# Radio-controlled mecanum forklift, desktop size

**Who and why**
- Our research group studies traffic and handling in model warehouses. We need a fleet of small forklifts on mecanum wheels that drive in any direction and move model pallets between table and shelf.
- We build, repair and rebuild them ourselves.
- 50 robots a year.

**Load**
- Pallet 59 mm wide, 48 mm deep, 11.3 mm high. Two entry openings start 4.5 mm either side of its centre, each 20.2 mm wide and 7 mm high, 1.5 mm above the floor.
- Mesh crate, 59 × 48 × 34 mm. Pallet and crate together weigh 20 g.
- Payload in the crate: 100 g.

**Performance**
- Set a loaded pallet on a shelf 120 mm above the table.
- Full lift within 10 s.
- Hold the load at any height with the power off.
- Standing at full lift, not tip with 200 g in all on the fork.
- Drive at 0.2 m/s, forwards and sideways.
- 30 minutes of continuous work per charge.

**Size and mass**
- At most 95 mm wide, 220 mm long overall, and 130 mm high with the lift down.
- 490 g ready to drive, without load.

**Fits with**
- Our 7.4 V, 800 mAh packs: 52 × 29 × 14.5 mm, 42 g, charged outside the robot.
- 2.4 GHz radio handset with 25, 50 and 100 percent speed settings.

**Use and care**
- Dry, flat tables indoors, 15 to 30 °C.
- One switch within reach cuts all power.
- A wheel comes off without opening the body, and a single roller can be replaced.
- Front and rear are told apart at a glance.

**Maker**
- A small 3D-printing workshop with a bench drill and hand tools.
- No hard production tooling; assembly is by hand.

# The design

Coordinates: the floor centre is the origin, the fork points to −y, and z is up.

## What the brief demands

The rated load is 100 + 20 = 120 g. Its centre lies at y −102, 72 mm ahead of the front axle. Three cases govern:

- **Tipping:** 200 g at full lift.
- **Lifting:** 120 g plus a 14 g fork, or 1.3 N.
- **A jammed lift:** the motor's limit, not the load, then sizes chain and rack.

## Design decisions

**1. A lift taller than the robot: a rising mast with a chain round it.**
A carriage on a fixed column needs 120 mm of travel plus about 21 mm of guide. That is 141 mm, over the 130 mm limit. So the mast itself rises 70 mm, and a chain round it moves the fork another 70 mm. A cord over the top would also double the stroke, but only the fork's 0.1 N of weight would bring it down against guide friction. The closed path has a lower strand that pulls it down.

**2. Four drives in a narrow body: servos staggered across one plate.**
Each 9 g continuous-rotation servo is 29.2 mm long along its shaft. Two in line between 22 mm wheels make 2 × 29.2 + 2 × 22 = 102 mm, over 95 mm. I lay all four across a 36 mm keel, side by side in one 4 mm plate. Each drives its axle through a pair of 20-tooth, module 1 gears. The body is then 82 mm wide.

**3. Balance: the packs sit against the rear wall.**
I estimate 564 g for the robot, centred at y −1, so 29 mm behind the front axle. It tips at 564 × 29 / 72 = 227 g. With both packs at mid-length it would tip at (564 × 29 − 84 × 38) / 72 = 183 g, which fails. One pack alone at the rear gives 188 g, which also fails. So two packs ride at y 38.

**4. Wheels that grip and roll evenly.**
Each 45 mm wheel has nine rollers at 45 degrees. The axis of an 18 mm roller spans 38.5 of its 40 degrees, so the wheel runs nearly round. Hard printed rollers would slide on a smooth table, so soft silicone is cast over printed cores. They turn on 2 mm steel pins. Two wheels are left-handed and two right-handed, and the upper rollers form an X seen from above.

The axle is printed in one with the inner rim and runs greased in a reamed 8 mm journal. That saves the mass of ball bearings.

**5. Wheel torque.**
Accelerating 0.68 kg at 0.5 m/s² takes 0.34 N. With rolling drag taken as 15 percent of weight, the total is 1.34 N, or 1.34 × 22.5 / 4 = 7.5 N mm a wheel. The servo stalls at 130 N mm. At stall the gear teeth carry 130 / 10 = 13 N.

**6. Lift force.**
The mast must push twice the fork's load: 2 × 1.3 = 2.6 N, plus its own weight. With friction at guides and chain I estimate 8 N. The drive is rated for 12 N, and a 0.33 A current limit holds it to about 24 N.

A 48:1 gearmotor turns a one-start worm, a 20-tooth wheel and a 16-tooth pinion in the mast's rack. At 300 rpm the mast rises 300 / 20 × 50.3 / 60 = 12.6 mm/s and the fork twice that. The worm's lead angle is atan(1/12) = 4.8 degrees, so it should hold without a brake.

At 24 N the rack tooth, 3.3 mm wide in mesh and 2.36 mm thick at its root, sees 24 × 2.25 / (3.3 × 2.36² / 6) = 18 MPa. The pinion's teeth are thinner, 1.42 mm at the root. If one tooth takes the whole force at its tip, it sees 24 × 2.25 / (3.3 × 1.42² / 6) = 49 MPa. That is close to what PLA bears, and the sharp root adds to it. So the current limit must come down or the mesh grow wider before a jam is tested.

**7. Guides and chain.**
V grooves in the mast run on ribs of chassis and tower. At full lift about 22 mm remain engaged in the tower, so its play is only 0.1 mm a side. Two jaws, 21 mm long, grip a dovetail on the mast and take the load's moment; the chain carries only pull. Its links have a 10 mm pitch and slide over the mast's rounded ends, so no sprockets are needed. At 12 N a strand, the link's eye sees 12 / (2 × 1.3 × 3.1) = 1.5 MPa.

**8. Entering the pallet.**
The tines are 12 × 3 mm, 30 mm apart. At the lowest position their undersides are 3.5 mm above the floor. I estimate that play lets the tips hang 1.1 mm, which leaves 0.9 mm over the pallet's skid. A 1.5 mm barb stands just beyond its far edge.

**9. Body and recognition.**
Chassis and shell meet at a stepped seam. Black panels on the front corners and two tail lights show which way the robot faces.

## Making 50 a year

- **Chassis and shell:** printed PLA with 15 percent infill. The chassis prints upright, which leaves the journals oval, so they are drilled and reamed in one jig. The shell prints on its roof, and its bevels need no support.
- **Rims:** PLA. Inner rims print with the axle upright, so that it is round; outer rims print face down.
- **Gears, plate and deck:** PLA, printed flat.
- **Corner panels and roller cores:** PLA, printed upright.
- **Mast, links, anchor and tensioner:** PLA. The mast lies on its rack side, which keeps the ends smooth for the chain. The chain pieces print with the pull along the layers.
- **Fork:** PLA, printed on its tines, which therefore bend along the layers.
- **Tower and gear cap:** PETG, because they enclose the warm motor.
- **Tyres:** 1,800 a year. A hand-filled split mould makes six at once, so 300 fillings.
- **Receiver board:** etched and soldered FR4.
- **Bought:** servos with horns, gearmotor, acetal worm, packs, controller, Hall sensor, magnets, switch, lights, plugs, pins and screws.

## Power and leads

- All five motors stand in the body, so no cable crosses a moving joint.
- Each pack feeds through an ideal diode, then one 3 A fuse and the rear rocker switch. Diodes, fuse, 5 V converter and motor bridge aren't in the model yet; their room on the board is to be worked out.
- Packs, switch and lift motor have different plugs, so their leads cannot be swapped.
- Leads from below rise through combs at the sides of the deck.
- A Hall sensor sees one magnet at each end of the mast's stroke.

## Assembly and service

1. Cast the tyres. Screw each pair of rims together, then lay in and pin one roller at a time.
2. Pass the servos through the drive plate and screw them on; add the gears.
3. Fit switch and lights, lower the plate into the keel, and tighten the servo gears' screws through the keel.
4. Slide the fork onto the mast and pin on the chain, link by link.
5. Slide the tower over the mast, clamp the chain ends, and close the gear case. Screw this unit to the chassis.
6. Fit deck, board and packs, and plug in the leads.
7. Push in the greased wheels and bolt them.
8. Fit the shell with two screws from below.

One M3 bolt frees a wheel while its gear stays in mesh. Each roller pin stands out 0.8 mm at the back for pliers.

## Check against the brief

| Target | Verdict |
|---|---|
| Pallet and crate | Met by estimate: 3.7 mm or more beside each centred tine, of which play can take 3 mm; 0.9 mm over the skid; 8.5 − 8 = 0.5 mm over the barb, once the anchor is set |
| 100 g payload | Lifting to be tested: about 8 N needed, 12 N rated |
| 120 mm shelf | Reach met: pallet base at about 136 mm, droop included. Letting go there is open, see below |
| Lift in 10 s | 5.6 s at 300 rpm; to be tested loaded |
| Holds without power | To be tested: the greased worm needs friction above about 0.08 |
| 200 g without tipping | Met by estimate: 227 g |
| 0.2 m/s | Forwards met with the fork up to 20 mm above its lowest place: π × 45 × 110 / 60 = 259 mm/s unloaded, about 245 loaded. Missed above that, where the controller allows 65 mm/s. Before release I ask the buyer whether this is enough with a raised load; more speed would take a longer wheelbase, and so a heavier body. Sideways to be tested |
| 30 minutes | Met by estimate: 11.8 Wh gives 40 minutes at 17.6 W (stalled servos 12, controller and lights 0.9, converter loss 2.3, lift 2.4) |
| Size | Met: 82 wide, 192 long, about 114 mm high |
| 490 g | **Missed:** body 402, wheels 116, mast, chain and fork 46, total 564 g; up to about 640 g if walls print solid. Lightened evenly to 490 g, it would tip at 490 × 29 / 72 = 197 g, so before release I weigh a first print and ask the buyer whether the heavier robot will do |
| Packs, handset, switch | Packs and switch met: both packs fit, one switch cuts all. Handset open: the ESP32-C3 speaks only Wi-Fi and Bluetooth LE, so I ask the buyer for the handset's protocol; any other needs its own receiver. The packs come out for charging only with the shell off |
| 15 to 30 °C | To be tested at the lift motor |
| Wheel and roller service, front and rear | Met for wheel and front. Roller: the pliers' grip on a pin's 0.8 mm tail is to be tested; if it slips, the tail must be longer |
| 50 a year | No hard tooling needed; printing hours to be tested |

These weak spots stay open:

- A dead stop from full speed with a raised load would overturn the robot. The controller must ramp at 0.5 m/s² and allow only the 25 percent setting above 20 mm of lift. Its firmware isn't in the model yet. No ramp softens a stop by the switch, so that is to be tested at 65 mm/s.
- Between the ends of the stroke, fork height is reckoned from motor running time, so it drifts with load. Drawing the tines from a pallet on the shelf leaves at most 0.5 + 0.9 = 1.4 mm of height; if the drift is more, the lift needs an encoder.
- The rack's teeth bend across the printed layers, and a jam brings the pinion's teeth close to their limit. Both need the change named under lift force.

design.py (build123d, millimetres) builds the pieces and their assembly, and ends with product, the parts list, where each made piece names the folder of its shop programs. Its other words: bodies: what moves as one, the first standing still; joins: how the copies of a body hold; joints: a tree, each at 0 in the pose drawn; stops: copies that meet at the end of a range; couples: gears, screws, belts and cables; followers: pushed along until they touch; rolls: how it runs on the floor; cables: drawn only; order: each copy with the way it comes from, and how far; show: about six seconds of the product at work; along: threaded on before the wire is fixed; prop: only held or worked on; yearly: how many are made in a year; spec: the ratings, loads, sizes and flows of such a product; drives: what moves each axis; tools: tool points with their payload. Part 1 of 3:

FILE: design.py
"""Radio-controlled desktop forklift on four mecanum wheels. The fork points to -y, +x is its left."""

import functools
import math

from build123d import *


# Fits and fasteners
PLAY = 0.25  # sliding faces, a side
FIT = 0.1  # seats, a side
GUIDE_PLAY, LINK_PLAY = 0.1, 0.15  # the greased guides of mast and fork, and a link's tongue between its ears, a side
LEAD_IN, LAYER = 0.4, 0.2
THROUGH = 16  # length of a cut that runs out of its wall
SCREW_D, HEAD_D, HEAD_H, KEY_AF = 2, 3.8, 2, 1.5  # M2 socket head screws that cut their own thread
LONG_SCREW, SHORT_SCREW, SPLINE_SCREW = 8, 6, 5
PILOT_D, CLEAR_D, SINK_D, PILOT_DEPTH = 1.6, 2.4, 4.3, 7
PIN_D, PIN_SEAT, PIN_FREE, PIN_LEAD = 2, 2.1, 2.3, 0.3  # hinge pins, their fixed and their running holes, and each hole's lead-in
KNURL_D, KNURL_L = 2.2, 2.2  # the end of a pin that goes in last bites into its seat
MODULE, THINNING = 1, 0.12  # every gear; each tooth is thinned for backlash

# Body
LENGTH, WIDTH, HEIGHT = 120, 82, 113
CORNER, CORNER_R = 16, 7
CLEARANCE = 7
SEAM_FRONT, SEAM_REAR = 60, 70
RAMP_FRONT, RAMP_REAR = -7, 10
CHASSIS_BEVEL, SHELL_BEVEL = 3.8, 3.2
CHIN_Z, CHIN_Y, CHEEK_Z = 33.5, 47, 29
ARCH_R, ARCH_BEVEL = 24, 2
APRON_Z, APRON_EDGE = 23.2, 0.6  # blunt end and edge of the chin before a wheel
KEEL = 18  # half width between the wheels
WALL, FLOOR_Z = 2.4, 9.5
ROOM_Y, ROOM_INSET, TROUGH_Y, TROUGH_DEPTH = 41.5, 7.75, 19, 15  # the room in the chassis, and its trough between the arches
LIP_INSET, LIP_H = 5.75, 3
LIPS = ((-39, -23, SEAM_FRONT), (14, 43, SEAM_REAR))  # from y, to y, on z
SHELL_WALL, SHELL_RIM, SHELL_THROAT = 3, 5.5, 86.5
ROOF_Z, ROOF_INSET = 102.5, 8
PANEL_Z0, PANEL_Z1, PANEL_KNEE = 68.5, 97.5, 78.5
PANEL_Y, PANEL_FOOT_Y = -13.5, -30.5
PANEL_X, PANEL_T, RECESS = 9.5, 1.2, 1.8  # its inner end is behind the fork
SHELL_SCREWS, SHELL_POST, SHELL_POST_Z = [(-33.5, 0), (33.5, 0)], 7, 67  # from below, between the wheels
SHELL_SCREW, INSERT_D, INSERT_L = 20, 3, 4  # M2 screws in heat-set inserts
SHELL_SCREW_Z = SHELL_POST_Z + INSERT_L - SHELL_SCREW

# Wheels; a wheel's own z runs outward from its inner face
WHEEL_R, WHEEL_W, WHEELBASE = 22.5, 22, 60
WHEEL_X = WIDTH / 2 - WHEEL_W
ROLLERS, ROLLER_SKEW, ROLLER_L = 9, 45, 18
ROLLER_CIRCLE, ROLLER_Z = 18.2, 11.6
ROLLER_R, ROLLER_END_R = WHEEL_R - ROLLER_CIRCLE, 3.3
ROLLER_GAP = 0.4
CORE_D, CORE_COLLAR, CORE_PROUD = 4.4, 0.6, 0.2
ROLLER_PIN, ROLLER_PIN_TIP, ROLLER_PIN_TAIL = 24, 11.2, 0.8  # its tail stands out for the pliers
RING_R, TOOTH_R, TOOTH_FLARE, TOOTH_DEPTH = 19, 21.7, 2.4, 4.6
DISH_R, DISH_LIP, DISH_FLOOR_R, DISH_STEP, DISH_Z = 16.3, 1, 3.7, 0.8, 11
HUB_R, HUB_SPLIT, INNER_FACE_R, INNER_TOOTH = 13.2, 9.4, 15.5, 5.6
ROLLER_LUG_D = 4.6
RIM_SCREWS, RIM_SCREW_R, RIM_SCREW_Z = 3, 10, 6.4
MARK_R0, MARK_R1, MARK_W = 4.4, 7.2, 1.4
RIM_PEG_R, RIM_PEG_H = 10.2, 2
JOURNAL_D, AXLE_D, AXLE_FLATS, AXLE_SHOULDER, AXLE_GRIP = 8, 7.8, 6, 6.4, 6  # the axle runs greased in a reamed journal
BOSS_D, END_FLOAT = 12, 0.4
BOLT_D, BOLT_L, BOLT_HOLE, BOLT_HEAD_D, BOLT_HEAD_H, BOLT_KEY = 3, 30, 3.4, 5.7, 1.65, 2  # ISO 7380 M3 through wheel, axle and gear
BOLT_WASHER = (7, 3.2, 0.5)  # ISO 7089 M3
NUT_AF, NUT_H, NUT_FLOOR, SPIGOT_D = 5.5, 4, 2, 10  # ISO 10511 M3, in the spigot of the axle gear
# Each wheel: side, y, how far it is turned, and where its servo lies as seen from the axle (y, z)
WHEELS = {"front right": (-1, -WHEELBASE / 2, 105, (1, 0)), "front left": (1, -WHEELBASE / 2, 5, (0, 1)),
          "rear right": (-1, WHEELBASE / 2, 101, (0, 1)), "rear left": (1, WHEELBASE / 2, 20, (-1, 0))}

# Wheel drives: 9 g servos, z along the shaft from the underside of the lugs
DRIVE_TEETH, GEAR_X, GEAR_W = 20, 11.2, 4
DRIVE_CENTRES = DRIVE_TEETH * MODULE + 2 * FIT  # opened for the play of plate and journals
SERVO_L, SERVO_W, SERVO_NOSE = 23, 12.2, 6
SERVO_BELOW, SERVO_ABOVE, SERVO_BOSS, SERVO_TIP = 17, 5, 9, 12.2
LUG_SPAN, LUG_T, LUG_HOLES, LUG_HOLE_D = 32.4, 2, 28, 2.2
SPLINE_D, SPLINE_ROOT, SPLINE_TEETH, SPLINE_THREAD = 4.8, 4.3, 21, 6
HORN_HUB, HORN_SPAN, HORN_ARM_W, HORN_ARM_T = 7, 14, 3.6, 1.6  # the servo's own cross horn, its arms clipped
GROMMET, LEAD_X, WINDOW_SHIFT = (3.4, 1.2, 2), 11, 0.6  # where the lead leaves the case, and the room that lets it through the plate
NUT_X = GEAR_X + GEAR_W - AXLE_GRIP - NUT_FLOOR
SERVO_MIDDLE = SERVO_L / 2 - SERVO_NOSE
PLATE_T, PLATE_FRONT_Z, PLATE_STEP_Y, PLATE_TENON = 4, 65.5, -22, 1
RIB_L, RIB_Z, RIB_TOPS, SILL_L, SILL_H = 3.5, 34, (59, 45), 30, 1.8
ACCESS_D = 5  # for the key on a servo gear's screw
WINDOW_L, WINDOW_W, WINDOW_Z = 32, 12, 55  # the leads cross the drive plate here

# Mast and chain; the mast's own z is its height when lowered
STROKE, RISE = 70, 35
MAST_Y, MAST_Z0, MAST_Z1 = -56, 9, 108.5
MAST_W, LANE, NOSE, MAST_BEVEL = 13.6, 6.5, 8, 1.5
VEE_X, VEE_FLAT = 5, 0.6
RAIL_LAND, RAIL_X, RAIL_BACK, RAIL_Z0 = 0.5, 5.1, -3.5, 11  # the mast's front is a dovetail rail for the fork
STOP_X, STOP_Y, STOP_Z, STOP_H = 9.3, 3, 22, 3
MAGNET_D, MAGNET_H, MAGNET_X, MAGNET_Y = 3, 2, -5.9, 4  # two in the mast mark the ends of its stroke
SENSOR_AT, SENSOR_SIZE, SENSOR_LEG, SENSOR_PITCH = (-8, MAST_Y + MAGNET_Y, 99.2), (3, 4.1, 1.5), 6, 1.27  # Hall sensor in the tower
SENSOR_LEGS = (1, -1, 0)  # legs for signal, 5 V and ground, in pitches along z; an SS49E with its marked face to the mast has 5 V lowest, then ground, then its output
SENSOR_LEAD = 1.5  # at a stop the magnet is this far short of the sensor, where its field rises fastest
MAGNET_ZS = (SENSOR_AT[2] - STROKE - SENSOR_LEAD, SENSOR_AT[2] + SENSOR_LEAD)
SLOT_X, SLOT_Y, SLOT_FLARE = 7.3, -43.5, 2
PITCH, LINK_W, TONGUE_W = 10, 9, 3.1
EAR_R, TONGUE_R, WAIST, HORN = 2.75, 2.45, 0.8, 1.9
LINK_PIN = 8
LINK_BEND = (-3, 88)
STRAND = 10  # links over the top, and as many under the foot
ANCHOR_Z, FORK_PITCH, CHAIN_EYE, TENSIONER_FLOAT = 102.5, 11, 2.6, 0.4
END_L, END_LUG_W, END_LUG_Z, END_LUG_Y, END_SCREW_Z, END_PILOT = 7.2, 6, 0.8, -39.7, 4.2, 4.5  # anchor and tensioner
SETTING = 3.5  # travel of each; the pins' play lengthens a strand by 1.8
WASHER_D, WASHER_BORE, WASHER_T, KEY_WAY = 5, 2.2, 0.3, 4

# Fork
TINE_Z, TINE_T, TINE_W, TINE_PITCH, TINE_TIP = 73.5, 3, 12, 30, -132
BARB_Y, BARB_H, BARB_FLAT, TIP_T = -126.2, 1.5, 1, 1.8
TIP_LEAD, TIP_RAMP = 0.8, 4  # the underside of each tip rides over a pallet's skid
BACK_Y, BACK_T, BACK_W, BACK_H, BACK_R = -68.4, 2.6, 57, 36, 3
JAW_X, JAW_Z0, JAW_Z1, JAW_HOOK_X, JAW_PLAY, PUNCH_D = 9.3, 82, 103, 5.5, 0.6, 3.2  # two jaws grip the mast's rail

# Lift drive
PINION_TEETH, WORM_WHEEL_TEETH, WORM_WHEEL_W, WORM_D, WORM_TURNS = 16, 20, 5, 12, 4
RACK_X = MAST_W / 2 - MODULE
LIFT_X, LIFT_Z = RACK_X + PINION_TEETH * MODULE / 2, 92
BEARER_R = 5  # round the lift axle
BEARER_X = LIFT_X + BEARER_R
PINION_Y, WORM_Y = -52.8, -33
WORM_Z = LIFT_Z - (WORM_WHEEL_TEETH * MODULE + WORM_D) / 2
WORM_X0, WORM_X1 = 4.7, 20.7
LIFT_AXLE_D, LIFT_AXLE_L, LIFT_AXLE_Y = 3, 28, -55.5
MOTOR_X, GEARBOX_D, GEARBOX_L = 2, 16, 16
CAN_D, CAN_FLATS, CAN_L = 15.5, 12, 18.6  # 030 motor
SHAFT_D, SHAFT_FLAT, SHAFT_L = 3, 2.5, 12
TOWER_X, TOWER_FRONT, TOWER_REAR, TOWER_TOP, TOWER_EAVE = 12, -56.5, -38, 107, 100.5
FOOT_T, FOOT_X, FOOT_SCREW, PEG, PEG_D = 3, 30, (27, -46), (16, -50), 3
PEG_SLOT = 4.2  # one peg stands in a round hole, the other in a slot of this length that points at it
CASE_X0, CASE_X1, CASE_FRONT, CASE_TOP = -23, 28.5, -43, 91
CAP_Y, CAP_GRIP, CAP_SADDLE, CAP_EAR, CAP_R = -22.6, 3, 87, 6, 1.5
CASE_SCREWS = ((-19.5, 63.5), (-19.5, 87.5), (25, 66), (25, 83))  # x, z
TUNNEL_X0, TUNNEL_X1 = -15.5, 7

# Deck and electrics
DECK_Z, DECK_X, DECK_Y0, DECK_POST = 65.6, 27.5, -21.5, 6
DECK_SCREWS = [(s * x, y) for x, y in ((21, -12.5), (19, 19)) for s in (-1, 1)]
PACK_L, PACK_H, PACK_T, PACK_Y, PACK_LEAD_X = 52, 29, 14.5, 38, -22  # two 14500 cells side by side; the packs are the counterweight, and stand against the rear wall
BAY_WALL, BAY_H, BAY_RIB, BAY_RIB_X, KEEPER_L, KEEPER_GAP = 1.6, 18, 4, 13, 24, 2
BAY_X, BAY_Y, BAY_END, CRADLE_H = PACK_L / 2 + 2 * PLAY, PACK_T + 2 * PLAY, 45, 2.4
FOAM_W, FOAM_T = 19, 3  # squeezed by a third on the packs
KEEPER_Z = DECK_Z + WALL + BAY_RIB + PACK_H + KEEPER_GAP
BOARD_L, BOARD_W, BOARD_T, BOARD_R, BOARD_Y, BOARD_LIFT = 54, 39, 1.6, 2, -1.5, 3
BOARD_HOLE, BOARD_HOLES = 2.2, [(x, y) for y in (-16, 16) for x in (-23.5, 23.5)]
BOARD_Z = DECK_Z + WALL + BOARD_LIFT
BOARD_TOP = BOARD_Z + BOARD_T
HEADER_PITCH, HEADER_PIN, HEADER_PIN_L, XH_PITCH, PH_PITCH = 2.54, 0.64, 6, 2.5, 2
SERVO_SOCKETS = [*[(s * 21.7, y) for s in (-1, 1) for y in (-7, -1.5, 4)], (-21.7, 9.5)]  # on the board; the last takes the sensor
# Packs, switch and lift motor each have their own kind of plug, so that their leads can't be swapped.
POWER_SOCKETS, SWITCH_SOCKET_AT, MOTOR_SOCKET_AT = [(-13, 10), (-3, 10)], (14, 10), (-13, -15.5)
SERVO_SOCKET, SERVO_PLUG = (9.6, 4.6, 7), (7.8, 2.6, 14)  # 2.54 mm three-way
POWER_SOCKET, POWER_PLUG = (7.4, 5.75, 7), (5.7, 4.1, 8.5)  # JST XH two-way, for the packs
SWITCH_SOCKET, SWITCH_PLUG = (9.9, 5.75, 7), (8.2, 4.1, 8.5)  # JST XH three-way, its middle way empty
MOTOR_SOCKET, MOTOR_PLUG, PH_PIN, PH_PIN_H = (5.9, 4.5, 6), (4.7, 3.4, 6.5), 0.5, 5.5  # JST PH two-way
SOCKET_FLOOR, CONTACT_H, CONTACT_GRIP = 1.5, 7, 0.06
SERVO_POLES, POWER_POLES = (-HEADER_PITCH, 0, HEADER_PITCH), (-XH_PITCH / 2, XH_PITCH / 2)
SWITCH_POLES, MOTOR_POLES = (-XH_PITCH, 0, XH_PITCH), (-PH_PITCH / 2, PH_PITCH / 2)
CORE_AT, CORE_SIZE, CORE_ROWS, CORE_PINS, CORE_LIFT = (5, -8.75), (21, 18, 1.2), 15.24, 7, 8.5
SWITCH_Z, SWITCH_Y, SWITCH_PANEL, SWITCH_MARGIN = 53, 56.5, 2, 1
SWITCH_BEZEL, SWITCH_BODY, SWITCH_TAG = (15, 10.5, 1.5), (13.2, 8.4, 9), 3.5  # KCD11 rocker
WIRE_D, RIBBON_D, RIBBON_PITCH = 1.3, 0.9, 0.65
RISER_X, COMB_Y0, COMB_Y1, SWITCH_LEAD_Y = 29, -11, 11.5, 8.5  # leads rise through a comb at each side of the deck
LIGHT_X, LIGHT_Y, LIGHT_Z, LIGHT_D, LIGHT_FLANGE, LIGHT_H = 19, 51.4, 53, 5, 5.8, 8.6
LIGHT_PITCH, LIGHT_LEGS = 1.27, (-1.5, 0.5, -0.5)  # legs for signal, 5 V and ground, in pitches along x; a WS2812D has data in, ground, 5 V, and data out, which stays free
LIGHT_JOINT_Y, LIGHT_CROSS_Y = 47.9, 43.5  # each core is soldered and sleeved on its leg, and 5 V crosses over ground ahead of it

# Load
PALLET_L, PALLET_W, PALLET_H, PALLET_AT = 59, 48, 11.3, (3.5, -102, 68)
PALLET_DECK, PALLET_SKID, PALLET_BLOCK, PALLET_MIDDLE, PALLET_R = 2.8, 1.5, 4.8, 9, 1.5
CRATE_H, CRATE_WALL, MESH, MESH_PITCH, MESH_Z = 34, 1.2, 1.9, 3, 2.9
MESH_FRONT, MESH_SIDE, MESH_ROWS = 19, 15, 10

UP = (Align.CENTER, Align.CENTER, Align.MIN)
DOWN = (Align.CENTER, Align.CENTER, Align.MAX)
SIDES = (-1, 1)


def block(x0, x1, y0, y1, z0, z1):
    """A box between six faces."""
    return Solid.make_box(abs(x1 - x0), abs(y1 - y0), abs(z1 - z0), Plane((min(x0, x1), min(y0, y1), min(z0, z1))))


def outline(plane, points):
    with BuildSketch(plane) as sketch:
        with BuildLine():
            Polyline(*points, close=True)
        make_face()
    return sketch.sketch


def disc(plane, diameter, *centres, flats=None):
    """Circles, or circles with two flats that face along the plane's x."""
    with BuildSketch(plane) as sketch:
        with Locations(*(centres or [(0, 0)])):
            Circle(diameter / 2)
            if flats:
                Rectangle(flats, diameter + 1, mode=Mode.INTERSECT)
    return sketch.sketch


def level(z):
    return Plane.XY.offset(z)


def across(x):
    """The plane at x, drawn in y and z; it looks toward +x."""
    return Plane.YZ.offset(x)


def facing(y):
    """The plane at y, drawn in x and z; it looks toward the fork."""
    return Plane.XZ.offset(-y)


def outward(side, x, y, z):
    """A place whose z points out of that side and whose y points up."""
    return Location(Plane((side * x, y, z), x_dir=(0, side, 0), z_dir=(side, 0, 0)))


def plan(z, inset=0, radius=None):
    """The body's eight-sided plan."""
    with BuildSketch(level(z)) as sketch:
        Rectangle(WIDTH - 2 * inset, LENGTH - 2 * inset)
        chamfer(sketch.vertices(), CORNER - inset * (2 - math.sqrt(2)))
        fillet(sketch.vertices(), radius or max(CORNER_R - inset, 1))
    return sketch.sketch


def seam(lift=0):
    """The stepped joint between chassis and shell, from front to rear."""
    return [(-LENGTH / 2, SEAM_FRONT + lift), (RAMP_FRONT, SEAM_FRONT + lift), (RAMP_REAR, SEAM_REAR + lift), (LENGTH / 2, SEAM_REAR + lift)]


def under_seam(lift=0):
    return outline(Plane.YZ, [(-LENGTH, 0), (-LENGTH, SEAM_FRONT + lift), *seam(lift)[1:3], (LENGTH, SEAM_REAR + lift), (LENGTH, 0)])


def seam_edges(part, way):
    """The outer edges of the faces that look up (1) or down (-1)."""
    edges = [e for f in part.faces().filter_by(GeomType.PLANE) if f.normal_at().Z * way > 0.8 for e in f.edges()]
    return [e for e in edges if sum(e.is_same(other) for other in edges) == 1]


def both_sides(half):
    """A symmetric outline from its half at +x."""
    return [*half, *[(-x, y) for x, y in reversed(half)]]


def guideway(z, play):
    """The mast's way through chassis and tower, with a V rib on each side; play lies square to its flanks."""
    tip = VEE_X + PLAY
    flat = VEE_FLAT + PLAY - play * math.sqrt(2)
    base = flat + SLOT_X - tip
    return outline(level(z), both_sides([(SLOT_X, -LENGTH), (SLOT_X, MAST_Y - base), (tip, MAST_Y - flat), (tip, MAST_Y + flat), (SLOT_X, MAST_Y + base), (SLOT_X, SLOT_Y)]))


def lead_in(diameter, z, way, size=PIN_LEAD):
    """The countersink of a hole whose mouth lies at z, and which runs on upward (1) or downward (-1)."""
    return Solid.make_cone(diameter / 2 + size, diameter / 2 - size, 2 * size, Plane((0, 0, z), z_dir=(0, 0, way)))


def stop_channel(z0, z1):
    return block(-STOP_X - PLAY, -MAST_W / 2, MAST_Y + STOP_Y - PLAY, MAST_Y + LANE + PLAY, z0, z1)


def gear(plane, teeth, turn=0):
    """An involute gear of 20 degrees, with a tooth on +x before it is turned."""
    pitch_r, pressure = teeth * MODULE / 2, math.radians(20)
    base, tip, root = pitch_r * math.cos(pressure), pitch_r + MODULE, pitch_r - 1.25 * MODULE
    involute = lambda a: math.tan(a) - a
    half = lambda r: (math.pi * MODULE / 2 - THINNING) / (2 * pitch_r) + involute(pressure) - involute(math.acos(min(base / r, 1)))
    polar = lambda r, a: (r * math.cos(a), r * math.sin(a))
    radii = [base + (tip - base) * f for f in (0, 0.15, 0.4, 0.7, 1)]
    step = 2 * math.pi / teeth
    with BuildSketch(plane) as sketch:
        with BuildLine():
            for a in (math.radians(turn) + k * step for k in range(teeth)):
                for way in SIDES:
                    Spline(*[polar(r, a + way * half(r)) for r in [root, *radii[1:]]])
                ThreePointArc(polar(tip, a - half(tip)), polar(tip, a), polar(tip, a + half(tip)))
                ThreePointArc(polar(root, a + half(root)), polar(root, a + step / 2), polar(root, a + step - half(root)))
        make_face()
    return sketch.sketch


def spline(z):
    """The 21 teeth of a micro servo's output."""
    with BuildSketch(level(z)) as sketch:
        Polygon(*[Vector((SPLINE_ROOT if k % 2 else SPLINE_D) / 2, 0).rotate(Axis.Z, k * 180 / SPLINE_TEETH) for k in range(2 * SPLINE_TEETH)], align=None)
    return sketch.sketch


def horn_cross(z, more=0):
    """The four arms of a servo's horn."""
    with BuildSketch(level(z)) as sketch:
        with PolarLocations(0, 2, angular_range=180):
            RectangleRounded(HORN_SPAN + 2 * more, HORN_ARM_W + 2 * more, LEAD_IN + more)
    return sketch.sketch


def servo_shaft(wheel):
    """Where a wheel's servo has its shaft: y, z."""
    _, y, _, (dy, dz) = WHEELS[wheel]
    return y + dy * DRIVE_CENTRES, WHEEL_R + dz * DRIVE_CENTRES


# ---------------------------------------------------------------- body

def make_chassis():
    with BuildPart() as room:  # the keel, and the upper room over the arches
        floor = WHEEL_R + ARCH_R + WALL
        extrude(plan(floor, ROOM_INSET), HEIGHT)
        extrude(outline(Plane.YZ, both_sides([(TROUGH_Y - TROUGH_DEPTH, floor - TROUGH_DEPTH), (TROUGH_Y, floor)])), WIDTH / 2 - ROOM_INSET, both=True)
        add(block(-KEEL + WALL, KEEL - WALL, -ROOM_Y, ROOM_Y, FLOOR_Z, HEIGHT))
        add(block(-WIDTH, WIDTH, -ROOM_Y, ROOM_Y, 0, HEIGHT), mode=Mode.INTERSECT)
        extrude(disc(level(0), DECK_POST, *DECK_SCREWS), DECK_Z, mode=Mode.SUBTRACT)
        for s in SIDES:  # sills and ribs that hold the drive plate
            face = s * (PLATE_T / 2 + FIT)
            add(block(face, face + s * WALL, -SILL_L / 2, SILL_L / 2, 0, FLOOR_Z + SILL_H), mode=Mode.SUBTRACT)
            for end, top in zip(SIDES, RIB_TOPS):
                wall, edge = end * ROOM_Y, end * (ROOM_Y - RIB_L)
                extrude(outline(across(face), [(wall, RIB_Z), (edge, RIB_Z + RIB_L), (edge, top), (wall, top)]), WALL, dir=(s, 0, 0), mode=Mode.SUBTRACT)
    with BuildPart() as ledge:  # the deck's seat at the rear
        extrude(plan(DECK_Z, ROOM_INSET), HEIGHT)
        add(block(-WIDTH, WIDTH, 0, LENGTH, 0, HEIGHT), mode=Mode.INTERSECT)
    with BuildPart() as lips:  # they locate the shell
        extrude(plan(0, LIP_INSET), HEIGHT)
        extrude(plan(0, ROOM_INSET), HEIGHT, mode=Mode.SUBTRACT)
        add(Compound([block(-WIDTH, WIDTH, y0, y1, z - 1, z + LIP_H) for y0, y1, z in LIPS]), mode=Mode.INTERSECT)
    with BuildPart() as part:
        extrude(plan(CLEARANCE), SEAM_REAR)
        extrude(under_seam(), WIDTH, both=True, mode=Mode.INTERSECT)
        chamfer(seam_edges(part, 1), CHASSIS_BEVEL)
        for s in SIDES:
            # chin and tail, and the bevel under the post between the wheels
            extrude(outline(Plane.YZ, [(s * CHIN_Y, CLEARANCE), (s * LENGTH / 2, CHIN_Z), (s * LENGTH / 2, CLEARANCE)]), WIDTH, both=True, mode=Mode.SUBTRACT)
            extrude(outline(Plane.XZ, [(s * (WIDTH / 2 - ARCH_BEVEL), CLEARANCE), (s * WIDTH / 2, CLEARANCE + ARCH_BEVEL), (s * WIDTH / 2, CLEARANCE)]), LENGTH, both=True, mode=Mode.SUBTRACT)
        loft([cheeks(0), cheeks(HEIGHT)], mode=Mode.INTERSECT)
        add(room.part, mode=Mode.SUBTRACT)
        add(ledge.part, mode=Mode.SUBTRACT)
        extrude(disc(level(SEAM_FRONT - 1), DECK_POST, *DECK_SCREWS[:2]), DECK_Z - SEAM_FRONT + 1)
        extrude(disc(level(CLEARANCE), SHELL_POST, *SHELL_SCREWS), SHELL_POST_Z - CLEARANCE)
        add(lips.part)
        for name, (s, y, _, _) in WHEELS.items():
            # wheel arch with its bevel, journal with its thrust face and lead-in, and the hole for the servo gear's screw
            extrude(arch(s * KEEL, y, ARCH_R), WIDTH, dir=(s, 0, 0), mode=Mode.SUBTRACT)
            add(block(s * KEEL, s * WIDTH, y, math.copysign(LENGTH, y), 0, APRON_Z), mode=Mode.SUBTRACT)
            loft([arch(s * (WIDTH / 2 - ARCH_BEVEL - 1), y, ARCH_R - 1), arch(s * (WIDTH / 2 + 1), y, ARCH_R + ARCH_BEVEL + 1)], ruled=True, mode=Mode.SUBTRACT)
            extrude(disc(across(s * KEEL), BOSS_D, (y, WHEEL_R)), WHEEL_X + AXLE_SHOULDER - END_FLOAT - KEEL, dir=(s, 0, 0))
            extrude(disc(across(s * KEEL), BOSS_D, (y, WHEEL_R)), KEEL - GEAR_X - GEAR_W - 2 * FIT, dir=(-s, 0, 0))
            extrude(disc(across(s * GEAR_X), JOURNAL_D, (y, WHEEL_R)), WHEEL_W, dir=(s, 0, 0), mode=Mode.SUBTRACT)
            add(outward(s, WHEEL_X, y, WHEEL_R) * lead_in(JOURNAL_D, AXLE_SHOULDER - END_FLOAT, -1, LEAD_IN), mode=Mode.SUBTRACT)
            extrude(disc(across(s * GEAR_X), ACCESS_D, servo_shaft(name)), WHEEL_X - GEAR_X, dir=(s, 0, 0), mode=Mode.SUBTRACT)
        on_arch = lambda p: math.isclose(math.hypot(abs(p.Y) - WHEELBASE / 2, p.Z - WHEEL_R), ARCH_R, abs_tol=0.01)
        at_corner = lambda p: abs(p.Y) > ROOM_Y and WIDTH / 2 - CORNER < abs(p.X) < WIDTH / 2 - ARCH_BEVEL
        chamfer([e for e in part.edges() if on_arch(e.center()) and at_corner(e.center())], APRON_EDGE)
        # the mast's slot, flared at the top, and the channel that ends in its lower stop
        extrude(guideway(0, PLAY), HEIGHT, dir=(0, 0, 1), mode=Mode.SUBTRACT)
        flare = both_sides([(VEE_X, SEAM_FRONT - 2 * SLOT_FLARE - 0.5), (SLOT_X + SLOT_FLARE, SEAM_FRONT)])
        extrude(outline(facing(MAST_Y + VEE_FLAT + SLOT_FLARE), flare), THROUGH, dir=(0, -1, 0), mode=Mode.SUBTRACT)
        add(stop_channel(STOP_Z, HEIGHT), mode=Mode.SUBTRACT)
        # pegs and pilots for tower and deck, and the sunk holes of the shell's screws
        with Locations(*[(s * PEG[0], PEG[1], SEAM_FRONT) for s in SIDES]):
            Cone(PEG_D / 2, PEG_D / 2 - FIT, FOOT_T - LEAD_IN, align=UP)
        with Locations(*[(s * FOOT_SCREW[0], FOOT_SCREW[1], SEAM_FRONT) for s in SIDES], *[(x, y, DECK_Z) for x, y in DECK_SCREWS]):
            Cylinder(PILOT_D / 2, PILOT_DEPTH, align=DOWN, mode=Mode.SUBTRACT)
        extrude(disc(level(0), SINK_D + PLAY, *SHELL_SCREWS), SHELL_SCREW_Z, mode=Mode.SUBTRACT)
        extrude(disc(level(0), CLEAR_D, *SHELL_SCREWS), HEIGHT, mode=Mode.SUBTRACT)
        # sunk panel for the switch, and the holes of the tail lights
        high, wide, sunk = SWITCH_BEZEL[0] / 2 + SWITCH_MARGIN, SWITCH_BEZEL[1] / 2 + SWITCH_MARGIN, LENGTH / 2 - SWITCH_Y
        pocket = [(SWITCH_Y, SWITCH_Z - high), (LENGTH / 2, SWITCH_Z - high), (LENGTH / 2, SWITCH_Z + high + sunk), (SWITCH_Y, SWITCH_Z + high)]
        extrude(outline(Plane.YZ, pocket), wide, both=True, mode=Mode.SUBTRACT)
        add(block(-wide, wide, ROOM_Y, SWITCH_Y - SWITCH_PANEL, SWITCH_Z - high, HEIGHT), mode=Mode.SUBTRACT)
        with Locations((0, SWITCH_Y, SWITCH_Z)):
            Box(SWITCH_BODY[1] + 2 * FIT, 4 * SWITCH_PANEL, SWITCH_BODY[0] + 2 * FIT, mode=Mode.SUBTRACT)
        lights = [(s * LIGHT_X, LIGHT_Z) for s in SIDES]
        extrude(disc(facing(LENGTH / 2), LIGHT_D + 2 * FIT, *lights), THROUGH, mode=Mode.SUBTRACT)
        extrude(disc(facing(LIGHT_Y + 1), LIGHT_FLANGE + 2 * PLAY, *lights), LIGHT_Y + 2 - ROOM_Y, mode=Mode.SUBTRACT)
    return part.part


def cheeks(z):
    """The chin's slope, carried round the four corners."""
    reach = (LENGTH + WIDTH) / 2 - CORNER + (z - CHEEK_Z) * math.sqrt(2) * (LENGTH / 2 - CHIN_Y) / (CHIN_Z - CLEARANCE)
    return outline(level(z), [(reach, 0), (0, reach), (-reach, 0), (0, -reach)])


def arch(x, y, radius):
    with BuildSketch(across(x)) as sketch:
        with BuildLine():
            ThreePointArc((y - radius, WHEEL_R), (y, WHEEL_R + radius), (y + radius, WHEEL_R))
            Polyline((y + radius, WHEEL_R), (y + radius, 0), (y - radius, 0), (y - radius, WHEEL_R))
        make_face()
    return sketch.sketch


@functools.cache
def recess():
    """The shallow bed of the left corner panel, bevelled below and behind."""
    slope = (PANEL_KNEE - PANEL_Z0) / (PANEL_Y - PANEL_FOOT_Y)

    def window(x, less):
        foot = PANEL_Z0 - RECESS
        return outline(across(x), [(-LENGTH, foot), (PANEL_FOOT_Y - (RECESS + less) / slope, foot),
                                   (PANEL_Y - less / 2, PANEL_KNEE + less * (1 - slope / 2)), (PANEL_Y - less / 2, PANEL_Z1), (-LENGTH, PANEL_Z1)])

    with BuildPart() as part:
        loft([window(PANEL_X, RECESS), window(WIDTH / 2 - RECESS, RECESS), window(WIDTH / 2 + 1, -1)], ruled=True)
        loft([plan(PANEL_Z0 - 2 * RECESS, -2 * RECESS), plan(PANEL_Z0 + RECESS, RECESS), plan(HEIGHT, RECESS)], ruled=True, mode=Mode.SUBTRACT)
    return part.part


def make_shell():
    with BuildPart() as room:
        loft([plan(0, SHELL_WALL), plan(ROOF_Z - 1, SHELL_WALL), plan(HEIGHT - WALL, ROOF_INSET + 1.5, CORNER_R - SHELL_WALL)], ruled=True)
        extrude(under_seam(WALL), WIDTH, both=True, mode=Mode.SUBTRACT)
        chamfer(seam_edges(room, -1), SHELL_RIM - SHELL_WALL - FIT)
        extrude(plan(0, SHELL_RIM), SHELL_THROAT)
        add(block(-BEARER_X - 1, BEARER_X + 1, -LENGTH / 2 + SHELL_WALL + FIT, 0, 0, SHELL_THROAT))  # way for the tower
        extrude(disc(level(0), SHELL_POST, *SHELL_SCREWS), HEIGHT, mode=Mode.SUBTRACT)
        for x, y in SHELL_SCREWS:  # webs from the posts to the walls
            add(block(x, math.copysign(WIDTH, x), y - WALL / 2, y + WALL / 2, 0, HEIGHT), mode=Mode.SUBTRACT)
        behind = PACK_Y + BAY_Y
        add(block(-BAY_X, BAY_X, 0, behind, 0, SHELL_THROAT))  # way for the corners of the rear pack
        for s in SIDES:  # ribs that keep the packs down and forward in their bay
            rib = [(LENGTH / 2 - SHELL_RIM, SEAM_REAR + WALL), (behind, SEAM_REAR + 2 * WALL), (behind, HEIGHT), (LENGTH, HEIGHT), (LENGTH, SEAM_REAR + WALL)]
            extrude(outline(across(s * BAY_RIB_X), rib), BAY_WALL / 2, both=True, mode=Mode.SUBTRACT)
            y = PACK_Y + s * (PACK_T + PLAY) / 2
            add(block(-KEEPER_L / 2, KEEPER_L / 2, y - BAY_WALL / 2, y + BAY_WALL / 2, KEEPER_Z, HEIGHT), mode=Mode.SUBTRACT)
    with BuildPart() as part:
        loft([plan(0), plan(ROOF_Z), plan(HEIGHT, ROOF_INSET, CORNER_R)], ruled=True)
        extrude(under_seam(), WIDTH, both=True, mode=Mode.SUBTRACT)
        chamfer(seam_edges(part, -1), SHELL_BEVEL)
        add(room.part, mode=Mode.SUBTRACT)
        add([recess(), recess().mirror(Plane.YZ)], mode=Mode.SUBTRACT)
        add(block(-SLOT_X - PLAY, SLOT_X + PLAY, -LENGTH, SLOT_Y + PLAY, 0, HEIGHT), mode=Mode.SUBTRACT)
        # posts for the two screws
        extrude(disc(level(SHELL_POST_Z), SHELL_POST + 2 * PLAY, *SHELL_SCREWS), -SHELL_POST_Z, mode=Mode.SUBTRACT)
        extrude(disc(level(SHELL_POST_Z), INSERT_D, *SHELL_SCREWS), INSERT_L + 2, mode=Mode.SUBTRACT)
    return part.part


def make_left_panel():
    slope = (PANEL_KNEE - PANEL_Z0) / (PANEL_Y - PANEL_FOOT_Y)
    foot, rear = PANEL_Z0 + RECESS + FIT, PANEL_Y - RECESS / 2 - PLAY
    with BuildPart() as part:
        extrude(plan(foot, RECESS - PANEL_T), PANEL_Z1 - FIT - foot)
        extrude(plan(foot, RECESS), PANEL_Z1, mode=Mode.SUBTRACT)
        shape = [(-LENGTH, foot), (PANEL_FOOT_Y - PLAY, foot), (rear, foot + slope * (rear - PANEL_FOOT_Y + PLAY)), (rear, HEIGHT), (-LENGTH, HEIGHT)]
        extrude(outline(across(PANEL_X + PLAY), shape), WIDTH, dir=(1, 0, 0), mode=Mode.INTERSECT)
    return part.part


def make_right_panel():
    with BuildPart() as part:
        add(make_left_panel())
        mirror(about=Plane.YZ, mode=Mode.REPLACE)
    return part.part


def make_deck():
    with BuildPart() as part:
        add(block(-DECK_X, DECK_X, DECK_Y0, PACK_Y, DECK_Z, DECK_Z + WALL))
        add(block(-WIDTH / 2, WIDTH / 2, COMB_Y0, COMB_Y1, DECK_Z, DECK_Z + WALL))
        for side, y, wire in [*[(math.copysign(1, x), BOARD_Y + y, RIBBON_D) for x, y in SERVO_SOCKETS[:-1]], (1, SWITCH_LEAD_Y, WIRE_D)]:
            add(block(side * DECK_X, side * WIDTH, y - (wire + FIT) / 2, y + (wire + FIT) / 2, DECK_Z, HEIGHT), mode=Mode.SUBTRACT)
        extrude(disc(level(DECK_Z), SHELL_POST + 2 * PLAY, *SHELL_SCREWS), WALL, mode=Mode.SUBTRACT)
        # the bay, which the shell closes at the rear, and two cradles for the packs
        floor = DECK_Z + WALL
        add(block(-BAY_X - BAY_WALL, BAY_X + BAY_WALL, PACK_Y - BAY_Y - BAY_WALL, LENGTH, DECK_Z, floor))
        add(block(-BAY_X - BAY_WALL, BAY_X + BAY_WALL, PACK_Y - BAY_Y - BAY_WALL, BAY_END, DECK_Z, DECK_Z + BAY_H))
        add(block(-BAY_X, BAY_X, PACK_Y - BAY_Y, LENGTH, floor, HEIGHT), mode=Mode.SUBTRACT)
        with BuildSketch(across(-BAY_RIB_X), across(BAY_RIB_X)):
            with Locations((PACK_Y, floor)):
                Rectangle(2 * BAY_Y, BAY_RIB + CRADLE_H, align=(Align.CENTER, Align.MIN))
            with Locations(*[(PACK_Y + s * (PACK_T + PLAY) / 2, floor + BAY_RIB + PACK_T / 2 + PLAY) for s in SIDES]):
                Circle(PACK_T / 2 + PLAY, mode=Mode.SUBTRACT)
        extrude(amount=WALL / 2, both=True)
        extrude(plan(DECK_Z, ROOM_INSET + PLAY), BAY_H, mode=Mode.INTERSECT)
        with Locations(*[(x, BOARD_Y + y, BOARD_Z) for x, y in BOARD_HOLES]):
            Cylinder(DECK_POST / 2 - 2 * PLAY, BOARD_LIFT, align=DOWN)
            Cylinder(PILOT_D / 2, PILOT_DEPTH, align=DOWN, mode=Mode.SUBTRACT)
        extrude(disc(level(DECK_Z), CLEAR_D, *DECK_SCREWS), WALL, mode=Mode.SUBTRACT)
        add(block(-PLATE_T / 2 - FIT, PLATE_T / 2 + FIT, DECK_Y0, ROOM_Y + PLAY, DECK_Z, DECK_Z + PLATE_TENON), mode=Mode.SUBTRACT)
    return part.part


# ---------------------------------------------------------------- wheels

def roller_place(k, hand=1):
    """Roller k in its wheel; its own z runs along its pin, toward the outer rim."""
    return Rot(0, 0, k * 360 / ROLLERS) * Location((ROLLER_CIRCLE, 0, ROLLER_Z), (-hand * ROLLER_SKEW, 0, 0))


@functools.cache
def barrel(more=0):
    """A roller's outside; its crown lies on the wheel's circle."""
    half = ROLLER_L / 2 + more
    with BuildPart() as part:
        with BuildSketch(Plane.XZ):
            with BuildLine():
                ThreePointArc((ROLLER_END_R + more, -half), (ROLLER_R + more, 0), (ROLLER_END_R + more, half))
                Polyline((ROLLER_END_R + more, half), (0, half), (0, -half), (ROLLER_END_R + more, -half))
            make_face()
        revolve(axis=Axis.Z)
    return part.part


@functools.cache
def roller_bed():
    """A roller's room in the rims, open outward, which notches them into teeth."""
    with BuildPart() as part:
        add(barrel(ROLLER_GAP))
        Box(2 * ROLLER_R, 2 * (ROLLER_END_R + ROLLER_GAP - FIT), ROLLER_L + 2 * ROLLER_GAP, align=(Align.MIN, Align.CENTER, Align.CENTER))
    return part.part


def make_roller_core():  # the collar keys the tyre
    half, r, bore = ROLLER_L / 2 + CORE_PROUD, CORE_D / 2, PIN_FREE / 2
    with BuildPart() as part:
        revolve(outline(Plane.XZ, [(bore, -half), (r, -half), (r, -3 * CORE_COLLAR), (r + CORE_COLLAR, -CORE_COLLAR), (r + CORE_COLLAR, CORE_COLLAR), (r, 3 * CORE_COLLAR), (r, half), (bore, half)]), Axis.Z)
        add([lead_in(PIN_FREE, s * half, -s) for s in SIDES], mode=Mode.SUBTRACT)
    return part.part


def make_roller_tyre():
    with BuildPart() as part:
        add(barrel())
        add(make_roller_core(), mode=Mode.SUBTRACT)
        Cylinder(PIN_FREE / 2 + PIN_LEAD + FIT, 2 * ROLLER_L, mode=Mode.SUBTRACT)
    return part.part


def rim_screws(z):
    return [Rot(0, 0, (k + 0.5) * 360 / RIM_SCREWS) * Pos(RIM_SCREW_R, 0, z) for k in range(RIM_SCREWS)]


def rim_pegs():
    return [Rot(0, 0, s * 360 / RIM_SCREWS) * Pos(RIM_PEG_R, 0, HUB_SPLIT) for s in SIDES]


@functools.cache
def make_outer_rim_a():
    top, tooth, bed_end, taper = WHEEL_W, WHEEL_W - TOOTH_DEPTH, ROLLER_L / 2 + ROLLER_GAP, PIN_LEAD + FIT
    face = [(TOOTH_R, top - TOOTH_FLARE), (RING_R, top - LEAD_IN), (RING_R - LEAD_IN, top), (DISH_R + LEAD_IN, top), (DISH_R - LEAD_IN, top - DISH_LIP),
            (DISH_FLOOR_R, DISH_Z + DISH_STEP), (DISH_FLOOR_R, DISH_Z), (BOLT_HOLE / 2, DISH_Z)]
    rollers = [roller_place(k) for k in range(ROLLERS)]
    with BuildPart() as lugs:  # they round each tooth's underside about its pin
        with Locations(*[place * Pos(0, 0, bed_end - FIT) for place in rollers]):
            Cylinder(ROLLER_LUG_D / 2, ROLLER_LUG_D, align=UP)
        Cylinder(TOOTH_R - LEAD_IN - FIT, tooth + LEAD_IN, align=UP, mode=Mode.INTERSECT)
    with BuildPart() as part:
        revolve(outline(Plane.XZ, [(BOLT_HOLE / 2, HUB_SPLIT), (HUB_R, HUB_SPLIT), (HUB_R, tooth - 2), (HUB_R + 2, tooth), (TOOTH_R - LEAD_IN, tooth), (TOOTH_R, tooth + LEAD_IN), *face]), Axis.Z)
        add(lugs.part)
        with Locations(*rollers):
            add(roller_bed(), mode=Mode.SUBTRACT)
            # the inner rim holds each pin; its tip has room here for the scatter of both prints
            Cylinder(PIN_FREE / 2, ROLLER_PIN_TIP - PIN_LEAD, align=UP, mode=Mode.SUBTRACT)
            add([lead_in(PIN_FREE, bed_end, 1), lead_in(PIN_FREE - taper, ROLLER_PIN_TIP - PIN_LEAD, 1, taper / 2)], mode=Mode.SUBTRACT)
        add(block(MARK_R0, MARK_R1, -MARK_W / 2, MARK_W / 2, 0, top), mode=Mode.SUBTRACT)  # slot in the dish
        with Locations(*rim_pegs()):  # they centre and clock the two rims
            Cone(PEG_D / 2 - 2 * FIT, PEG_D / 2, RIM_PEG_H, align=DOWN)
        with Locations(*rim_screws(HUB_SPLIT)):
            Cylinder(PILOT_D / 2, RIM_SCREW_Z + LONG_SCREW + 0.8 - HUB_SPLIT, align=UP, mode=Mode.SUBTRACT)
    return part.part


@functools.cache
def make_inner_rim_a():  # in one with its axle
    bore, axle, end = BOSS_D / 2 + ROLLER_GAP, AXLE_D / 2, GEAR_X + GEAR_W - AXLE_GRIP - WHEEL_X
    mouth = ROLLER_PIN_TIP - ROLLER_PIN + ROLLER_PIN_TAIL
    rollers = [roller_place(k) for k in range(ROLLERS)]
    with BuildPart() as part:
        revolve(outline(Plane.XZ, [
            (bore + LEAD_IN, 0), (INNER_FACE_R, 0), (TOOTH_R - 1, INNER_TOOTH - 1), (TOOTH_R - 1, INNER_TOOTH), (HUB_R + 2, INNER_TOOTH), (HUB_R, INNER_TOOTH + 2),
            (HUB_R, HUB_SPLIT), (BOLT_HOLE / 2, HUB_SPLIT), (BOLT_HOLE / 2, end), (axle - LEAD_IN, end), (axle, end + LEAD_IN),
            (axle, AXLE_SHOULDER - LEAD_IN), (axle + LEAD_IN, AXLE_SHOULDER), (bore, AXLE_SHOULDER), (bore, LEAD_IN)]), Axis.Z)
        for s in SIDES:  # flats for the gear
            flat = [(AXLE_FLATS / 2 - LEAD_IN, end), (AXLE_FLATS / 2, end + LEAD_IN), (AXLE_FLATS / 2, end + AXLE_GRIP + 2 * FIT), (AXLE_D, end + AXLE_GRIP + 2 * FIT), (AXLE_D, end)]
            extrude(outline(Plane.XZ, [(s * x, z) for x, z in flat]), AXLE_D, both=True, mode=Mode.SUBTRACT)
        with Locations(*[place * Pos(0, 0, mouth) for place in rollers]):
            Cylinder(ROLLER_LUG_D / 2, ROLLER_LUG_D, align=UP)
        Cylinder(TOOTH_R, 2 * WHEEL_W, mode=Mode.INTERSECT)  # clear of the floor when the tyres give
        with Locations(*rollers):
            add(roller_bed(), mode=Mode.SUBTRACT)
            Cylinder(PIN_SEAT / 2, ROLLER_PIN, align=DOWN, mode=Mode.SUBTRACT)
            add(lead_in(PIN_SEAT, mouth, 1), mode=Mode.SUBTRACT)
        with Locations(*rim_pegs()):
            Cylinder(PEG_D / 2 + FIT, RIM_PEG_H + LEAD_IN, align=DOWN, mode=Mode.SUBTRACT)
        with Locations(*rim_screws(RIM_SCREW_Z)):
            Cylinder(SINK_D / 2, WHEEL_W, align=DOWN, mode=Mode.SUBTRACT)
            Cylinder(CLEAR_D / 2, WHEEL_W, align=UP, mode=Mode.SUBTRACT)
    return part.part


def make_outer_rim_b():
    with BuildPart() as part:
        add(make_outer_rim_a())
        mirror(about=Plane.XZ, mode=Mode.REPLACE)
    return part.part


def make_inner_rim_b():
    with BuildPart() as part:
        add(make_inner_rim_a())
        mirror(about=Plane.XZ, mode=Mode.REPLACE)
    return part.part


def make_axle_gear():
    """Its spigot runs in the drive plate and its shoulder bears on it, so it stays in mesh while its wheel is off; z runs outward from the gear's back."""
    shoulder, end = PLATE_T / 2 + 2 * FIT - GEAR_X, 2 * FIT - GEAR_X
    with BuildPart() as part:
        Cylinder(SPIGOT_D / 2, -end, align=DOWN)
        chamfer(part.edges().sort_by(Axis.Z)[0], LEAD_IN)
        Cylinder(BOSS_D / 2, -shoulder, align=DOWN)
        extrude(gear(Plane.XY, DRIVE_TEETH), GEAR_W)
        extrude(disc(level(GEAR_W), AXLE_D + 2 * FIT, flats=AXLE_FLATS + 2 * FIT), -AXLE_GRIP, mode=Mode.SUBTRACT)
        add(lead_in(AXLE_D + 2 * FIT, GEAR_W, -1, LEAD_IN), mode=Mode.SUBTRACT)
        Cylinder(BOLT_HOLE / 2, 2 * GEAR_X, mode=Mode.SUBTRACT)
        with Locations((0, 0, GEAR_W - AXLE_GRIP)):  # the socket's floor is bridged in two steps round the bolt's hole
            Box(AXLE_FLATS + 2 * FIT, BOLT_HOLE + FIT, LAYER, align=DOWN, mode=Mode.SUBTRACT)
            Box(BOLT_HOLE + FIT, BOLT_HOLE + FIT, 2 * LAYER, align=DOWN, mode=Mode.SUBTRACT)
        with BuildSketch(level(NUT_X - GEAR_X)):
            RegularPolygon(NUT_AF / 2 + FIT, 6, major_radius=False)
        extrude(amount=-NUT_X, mode=Mode.SUBTRACT)
    return part.part


def make_servo_gear():  # the servo's horn is let into its face, and drives it by its four arms
    with BuildPart() as part:
        extrude(gear(Plane.XY, DRIVE_TEETH), GEAR_W)
        Cylinder(HORN_HUB / 2 + FIT, GEAR_W, align=UP, mode=Mode.SUBTRACT)
        extrude(horn_cross(GEAR_W, FIT), -HORN_ARM_T, mode=Mode.SUBTRACT)
    return part.part


def make_drive_plate():
    end, foot, top = ROOM_Y - 2 * FIT, FLOOR_Z, DECK_Z + PLATE_TENON
    middles = [(y, z + SERVO_MIDDLE) for y, z in map(servo_shaft, WHEELS)]
    with BuildPart() as part:
        with BuildSketch(Plane.YZ) as sketch:
            Polygon((-end, foot), (end, foot), (end, top), (PLATE_STEP_Y, top), (PLATE_STEP_Y, PLATE_FRONT_Z), (-end, PLATE_FRONT_Z), align=None)
            chamfer(sketch.vertices().group_by(Axis.Y)[0], 2 * LEAD_IN)
            with Locations(*middles):
                with Locations((0, -WINDOW_SHIFT / 2)):
                    Rectangle(SERVO_W + 4 * FIT, SERVO_L + 4 * FIT + WINDOW_SHIFT, mode=Mode.SUBTRACT)
                Rectangle(GROMMET[0] + 4 * FIT, SERVO_L + 4 * FIT + 2 * WINDOW_SHIFT, mode=Mode.SUBTRACT)  # notch for the lead
                with GridLocations(0, LUG_HOLES, 1, 2):
                    Circle(PILOT_D / 2, mode=Mode.SUBTRACT)
            with Locations((0, WINDOW_Z)):
                SlotOverall(WINDOW_L, WINDOW_W, mode=Mode.SUBTRACT)
            with Locations(*[(s * WHEELBASE / 2, WHEEL_R) for s in SIDES]):  # the inner bearings of all four axles
                Circle((SPIGOT_D + PLAY) / 2, mode=Mode.SUBTRACT)
        extrude(amount=PLATE_T / 2, both=True)
    return part.part

# ---------------------------------------------------------------- lift

def make_mast():
    straight = MAST_Z1 - MAST_Z0 - 2 * NOSE
    with BuildPart() as bar:
        with BuildSketch(Plane.YZ):
            with Locations((0, (MAST_Z0 + MAST_Z1) / 2)):
                Rectangle(2 * LANE, straight)
                with GridLocations(0, straight, 1, 2):
                    Ellipse(LANE, NOSE)
        extrude(amount=MAST_W / 2, both=True)
    with BuildPart() as part:
        add(bar.part)
        chamfer([e for f in part.faces().filter_by(Axis.X) for e in f.edges()], MAST_BEVEL)
        # the fork's rail, which runs on straight beside the chain at both noses
        add(bar.part & block(-RAIL_X, RAIL_X, -MAST_W, RAIL_BACK, 0, HEIGHT))
        for s in SIDES:
            add(block(s * RAIL_X, s * MAST_W, -MAST_W, RAIL_BACK, 0, HEIGHT), mode=Mode.SUBTRACT)
            add(block(s * (LINK_W / 2 + PLAY), s * MAST_W / 2, -LANE, RAIL_BACK, RAIL_Z0, JAW_Z1 + STROKE - 2 * RISE))
        # stop lug on the right, rack on the left
        add(block(-STOP_X, 0, STOP_Y, LANE, STOP_Z, STOP_Z + STOP_H))
        add(block(0, MAST_W / 2, STOP_Y, LANE, MAST_Z0 + NOSE, MAST_Z1 - NOSE))
        step, flank = math.pi * MODULE, math.tan(math.radians(20))
        gap = lambda x: step / 4 + THINNING / 2 + (x - RACK_X) * flank
        root, out = RACK_X - 1.25 * MODULE, MAST_W / 2 + FIT
        with BuildSketch(facing(STOP_Y - FIT)):
            with Locations(*[(0, LIFT_Z - RISE + k * step) for k in range(math.floor((RISE - STROKE) / step) - 1, math.ceil(RISE / step) + 2)]):
                Polygon((root, -gap(root)), (out, -gap(out)), (out, gap(out)), (root, gap(root)), align=None)
        extrude(amount=-LANE, mode=Mode.SUBTRACT)
        for s in SIDES:  # V grooves for the guides, and the grooves behind the rail
            vee = [(s * VEE_X, -VEE_FLAT), (s * SLOT_X, VEE_X - VEE_FLAT - SLOT_X), (s * SLOT_X, SLOT_X - VEE_X + VEE_FLAT), (s * VEE_X, VEE_FLAT)]
            extrude(outline(Plane.XY, vee), HEIGHT, dir=(0, 0, 1), mode=Mode.SUBTRACT)
            groove = [(MAST_W / 2 + 1, RAIL_LAND - LANE - 1), (RAIL_X, RAIL_LAND - LANE + MAST_W / 2 - RAIL_X), (RAIL_X, RAIL_BACK), (MAST_W / 2 + 1, RAIL_BACK)]
            extrude(outline(Plane.XY, [(s * x, y) for x, y in groove]), HEIGHT, dir=(0, 0, 1), mode=Mode.SUBTRACT)
        for z in MAGNET_ZS:  # pockets for the magnets, open to the rear
            add(block(MAGNET_X - FIT / 2, MAGNET_X + MAGNET_H + FIT, MAGNET_Y - MAGNET_D / 2, 2 * LANE, z - MAGNET_D / 2 - FIT, z + MAGNET_D / 2 + FIT), mode=Mode.SUBTRACT)
    return part.part


def wrap(start, way, rise=RISE):
    """The pins (y, z) of one strand, which leaves start upward (1) or downward (-1) and lies taut on the mast."""
    noses = [(MAST_Y + s * LANE * math.cos(math.radians(a)), z + rise + s * NOSE * math.sin(math.radians(a))) for s, z in ((1, MAST_Z1 - NOSE), (-1, MAST_Z0 + NOSE)) for a in range(181)]

    def touches(y, z, heading):
        c, s = math.cos(heading), math.sin(heading)
        end = (y + PITCH * c, z + PITCH * s)
        on_lane = noses[-1][1] <= end[1] <= noses[0][1] and abs(end[0] - MAST_Y) < LANE + EAR_R
        return on_lane or any(math.dist(p, end) < EAR_R or 0 < (p[0] - y) * c + (p[1] - z) * s < PITCH and abs((p[1] - z) * c - (p[0] - y) * s) < EAR_R - WAIST for p in noses)

    pins, heading = [start], way * math.pi / 2
    for _ in range(STRAND):  # each link swings in until it lies on the mast
        y, z = pins[-1]
        heading -= 0.3
        for swing in (0.1 ** k for k in range(1, 7)):
            while not touches(y, z, heading + swing):
                heading += swing
        pins.append((y + PITCH * math.cos(heading), z + PITCH * math.sin(heading)))
    return pins


CHAIN_REAR, CHAIN_FRONT = MAST_Y + LANE + EAR_R, MAST_Y - LANE - EAR_R
UPPER = wrap((CHAIN_REAR, ANCHOR_Z), 1)  # from the anchor over the top to the fork: it carries the load
FORK_Z = round(UPPER[-1][1] - FORK_PITCH, 1)
LOWER = wrap((CHAIN_FRONT, FORK_Z), -1)  # from the fork under the foot to the tensioner: it draws the fork down
TENSIONER_Z = round(LOWER[-1][1], 1)
END_SCREWS = (ANCHOR_Z - END_SCREW_Z, TENSIONER_Z + END_SCREW_Z)


def knuckle_room(x, z, way):
    """What a neighbour's knuckle sweeps round the pin at z; the neighbour lies above (1) or below (-1)."""
    swing = EAR_R + PLAY
    with BuildSketch(across(x)) as sketch:
        with Locations((0, z)):
            Circle(swing)
        with Locations((0, z + way * (swing - HORN))):
            Rectangle(4 * swing, 2 * swing)
        with Locations((swing, z)):
            Rectangle(2 * swing, 2 * swing)
    return sketch.sketch


@functools.cache
def pin_room():
    """A pin's blind seat through two ears at the origin, with a lead-in at each."""
    with BuildPart() as part:
        with Locations(outward(1, 0, 0, 0)):
            add(Solid.make_cylinder(PIN_SEAT / 2, LINK_PIN + FIT, level(LINK_W / 2 - LINK_PIN - FIT)))
            add([lead_in(PIN_SEAT, x, -1) for x in (LINK_W / 2, -TONGUE_W / 2 - LINK_PLAY)])
    return part.part


@functools.cache
def link_body(pitch, width=LINK_W):
    """Ears at the origin, a tongue at z = pitch; +y, which is relieved, faces the mast."""
    with BuildPart() as part:
        with BuildSketch(Plane.YZ):
            Circle(EAR_R)
            with Locations((0, pitch)):
                Circle(TONGUE_R)
            Polygon((-EAR_R, 0), (EAR_R - WAIST, 0), (EAR_R - WAIST, pitch), (0, pitch), (0, pitch - HORN), (-EAR_R, pitch - HORN), align=None)
        extrude(amount=width / 2, both=True)
        extrude(knuckle_room(0, 0, -1), TONGUE_W / 2 + LINK_PLAY, both=True, mode=Mode.SUBTRACT)
        add(pin_room(), mode=Mode.SUBTRACT)
        for s in SIDES:
            extrude(knuckle_room(s * TONGUE_W / 2, pitch, 1), LINK_W, dir=(s, 0, 0), mode=Mode.SUBTRACT)
        extrude(disc(Plane.YZ, PIN_FREE, (0, pitch)), LINK_W, both=True, mode=Mode.SUBTRACT)
        add(outward(1, 0, 0, pitch) * lead_in(PIN_FREE, TONGUE_W / 2, -1), mode=Mode.SUBTRACT)
    return part.part


def make_link():
    with BuildPart() as part:
        add(link_body(PITCH))
        flanks = [f for f in part.faces().filter_by(Axis.X) if abs(f.center().X) > LINK_W / 2 - FIT]
        chamfer([e for f in flanks for e in f.outer_wire().edges() if e.center().Z < PITCH / 2], LEAD_IN)
    return part.part


def chain_end(way):
    """Half a link from its pin at the origin along +z or -z, with the lug that is clamped to the tower."""
    back, relief = CHAIN_REAR - END_LUG_Y, EAR_R - WAIST
    with BuildPart() as part:
        extrude(disc(Plane.YZ, 2 * TONGUE_R), LINK_W / 2, both=True)
        add(block(-LINK_W / 2, LINK_W / 2, -TONGUE_R, relief, 0, way * END_L))
        add(block(-END_LUG_W / 2, END_LUG_W / 2, back, -EAR_R - PLAY, way * END_LUG_Z, way * END_L))
        add(block(-END_LUG_W / 2, END_LUG_W / 2, back, 0, way * (HORN + LEAD_IN), way * END_L))
        extrude(disc(facing(back), PILOT_D, (0, way * END_SCREW_Z)), -END_PILOT, mode=Mode.SUBTRACT)
    return part.part


def make_anchor():  # holds the upper strand and sets the fork's height; stands with z down
    with BuildPart() as part:
        add(chain_end(1))
        extrude(knuckle_room(0, 0, -1), TONGUE_W / 2 + LINK_PLAY, both=True, mode=Mode.SUBTRACT)
        add(pin_room(), mode=Mode.SUBTRACT)
    return part.part


def make_tensioner():  # holds the lower strand and takes up the chain's play; stands with z down
    with BuildPart() as part:
        add(chain_end(-1))
        with BuildSketch(Plane.YZ):
            with Locations((TENSIONER_FLOAT / 2, 0)):  # at full lift the pin follows the mast's nose
                SlotCenterToCenter(TENSIONER_FLOAT, CHAIN_EYE)
        extrude(amount=LINK_W, both=True, mode=Mode.SUBTRACT)
        for s in SIDES:
            extrude(knuckle_room(s * TONGUE_W / 2, 0, 1), LINK_W, dir=(s, 0, 0), mode=Mode.SUBTRACT)
    return part.part
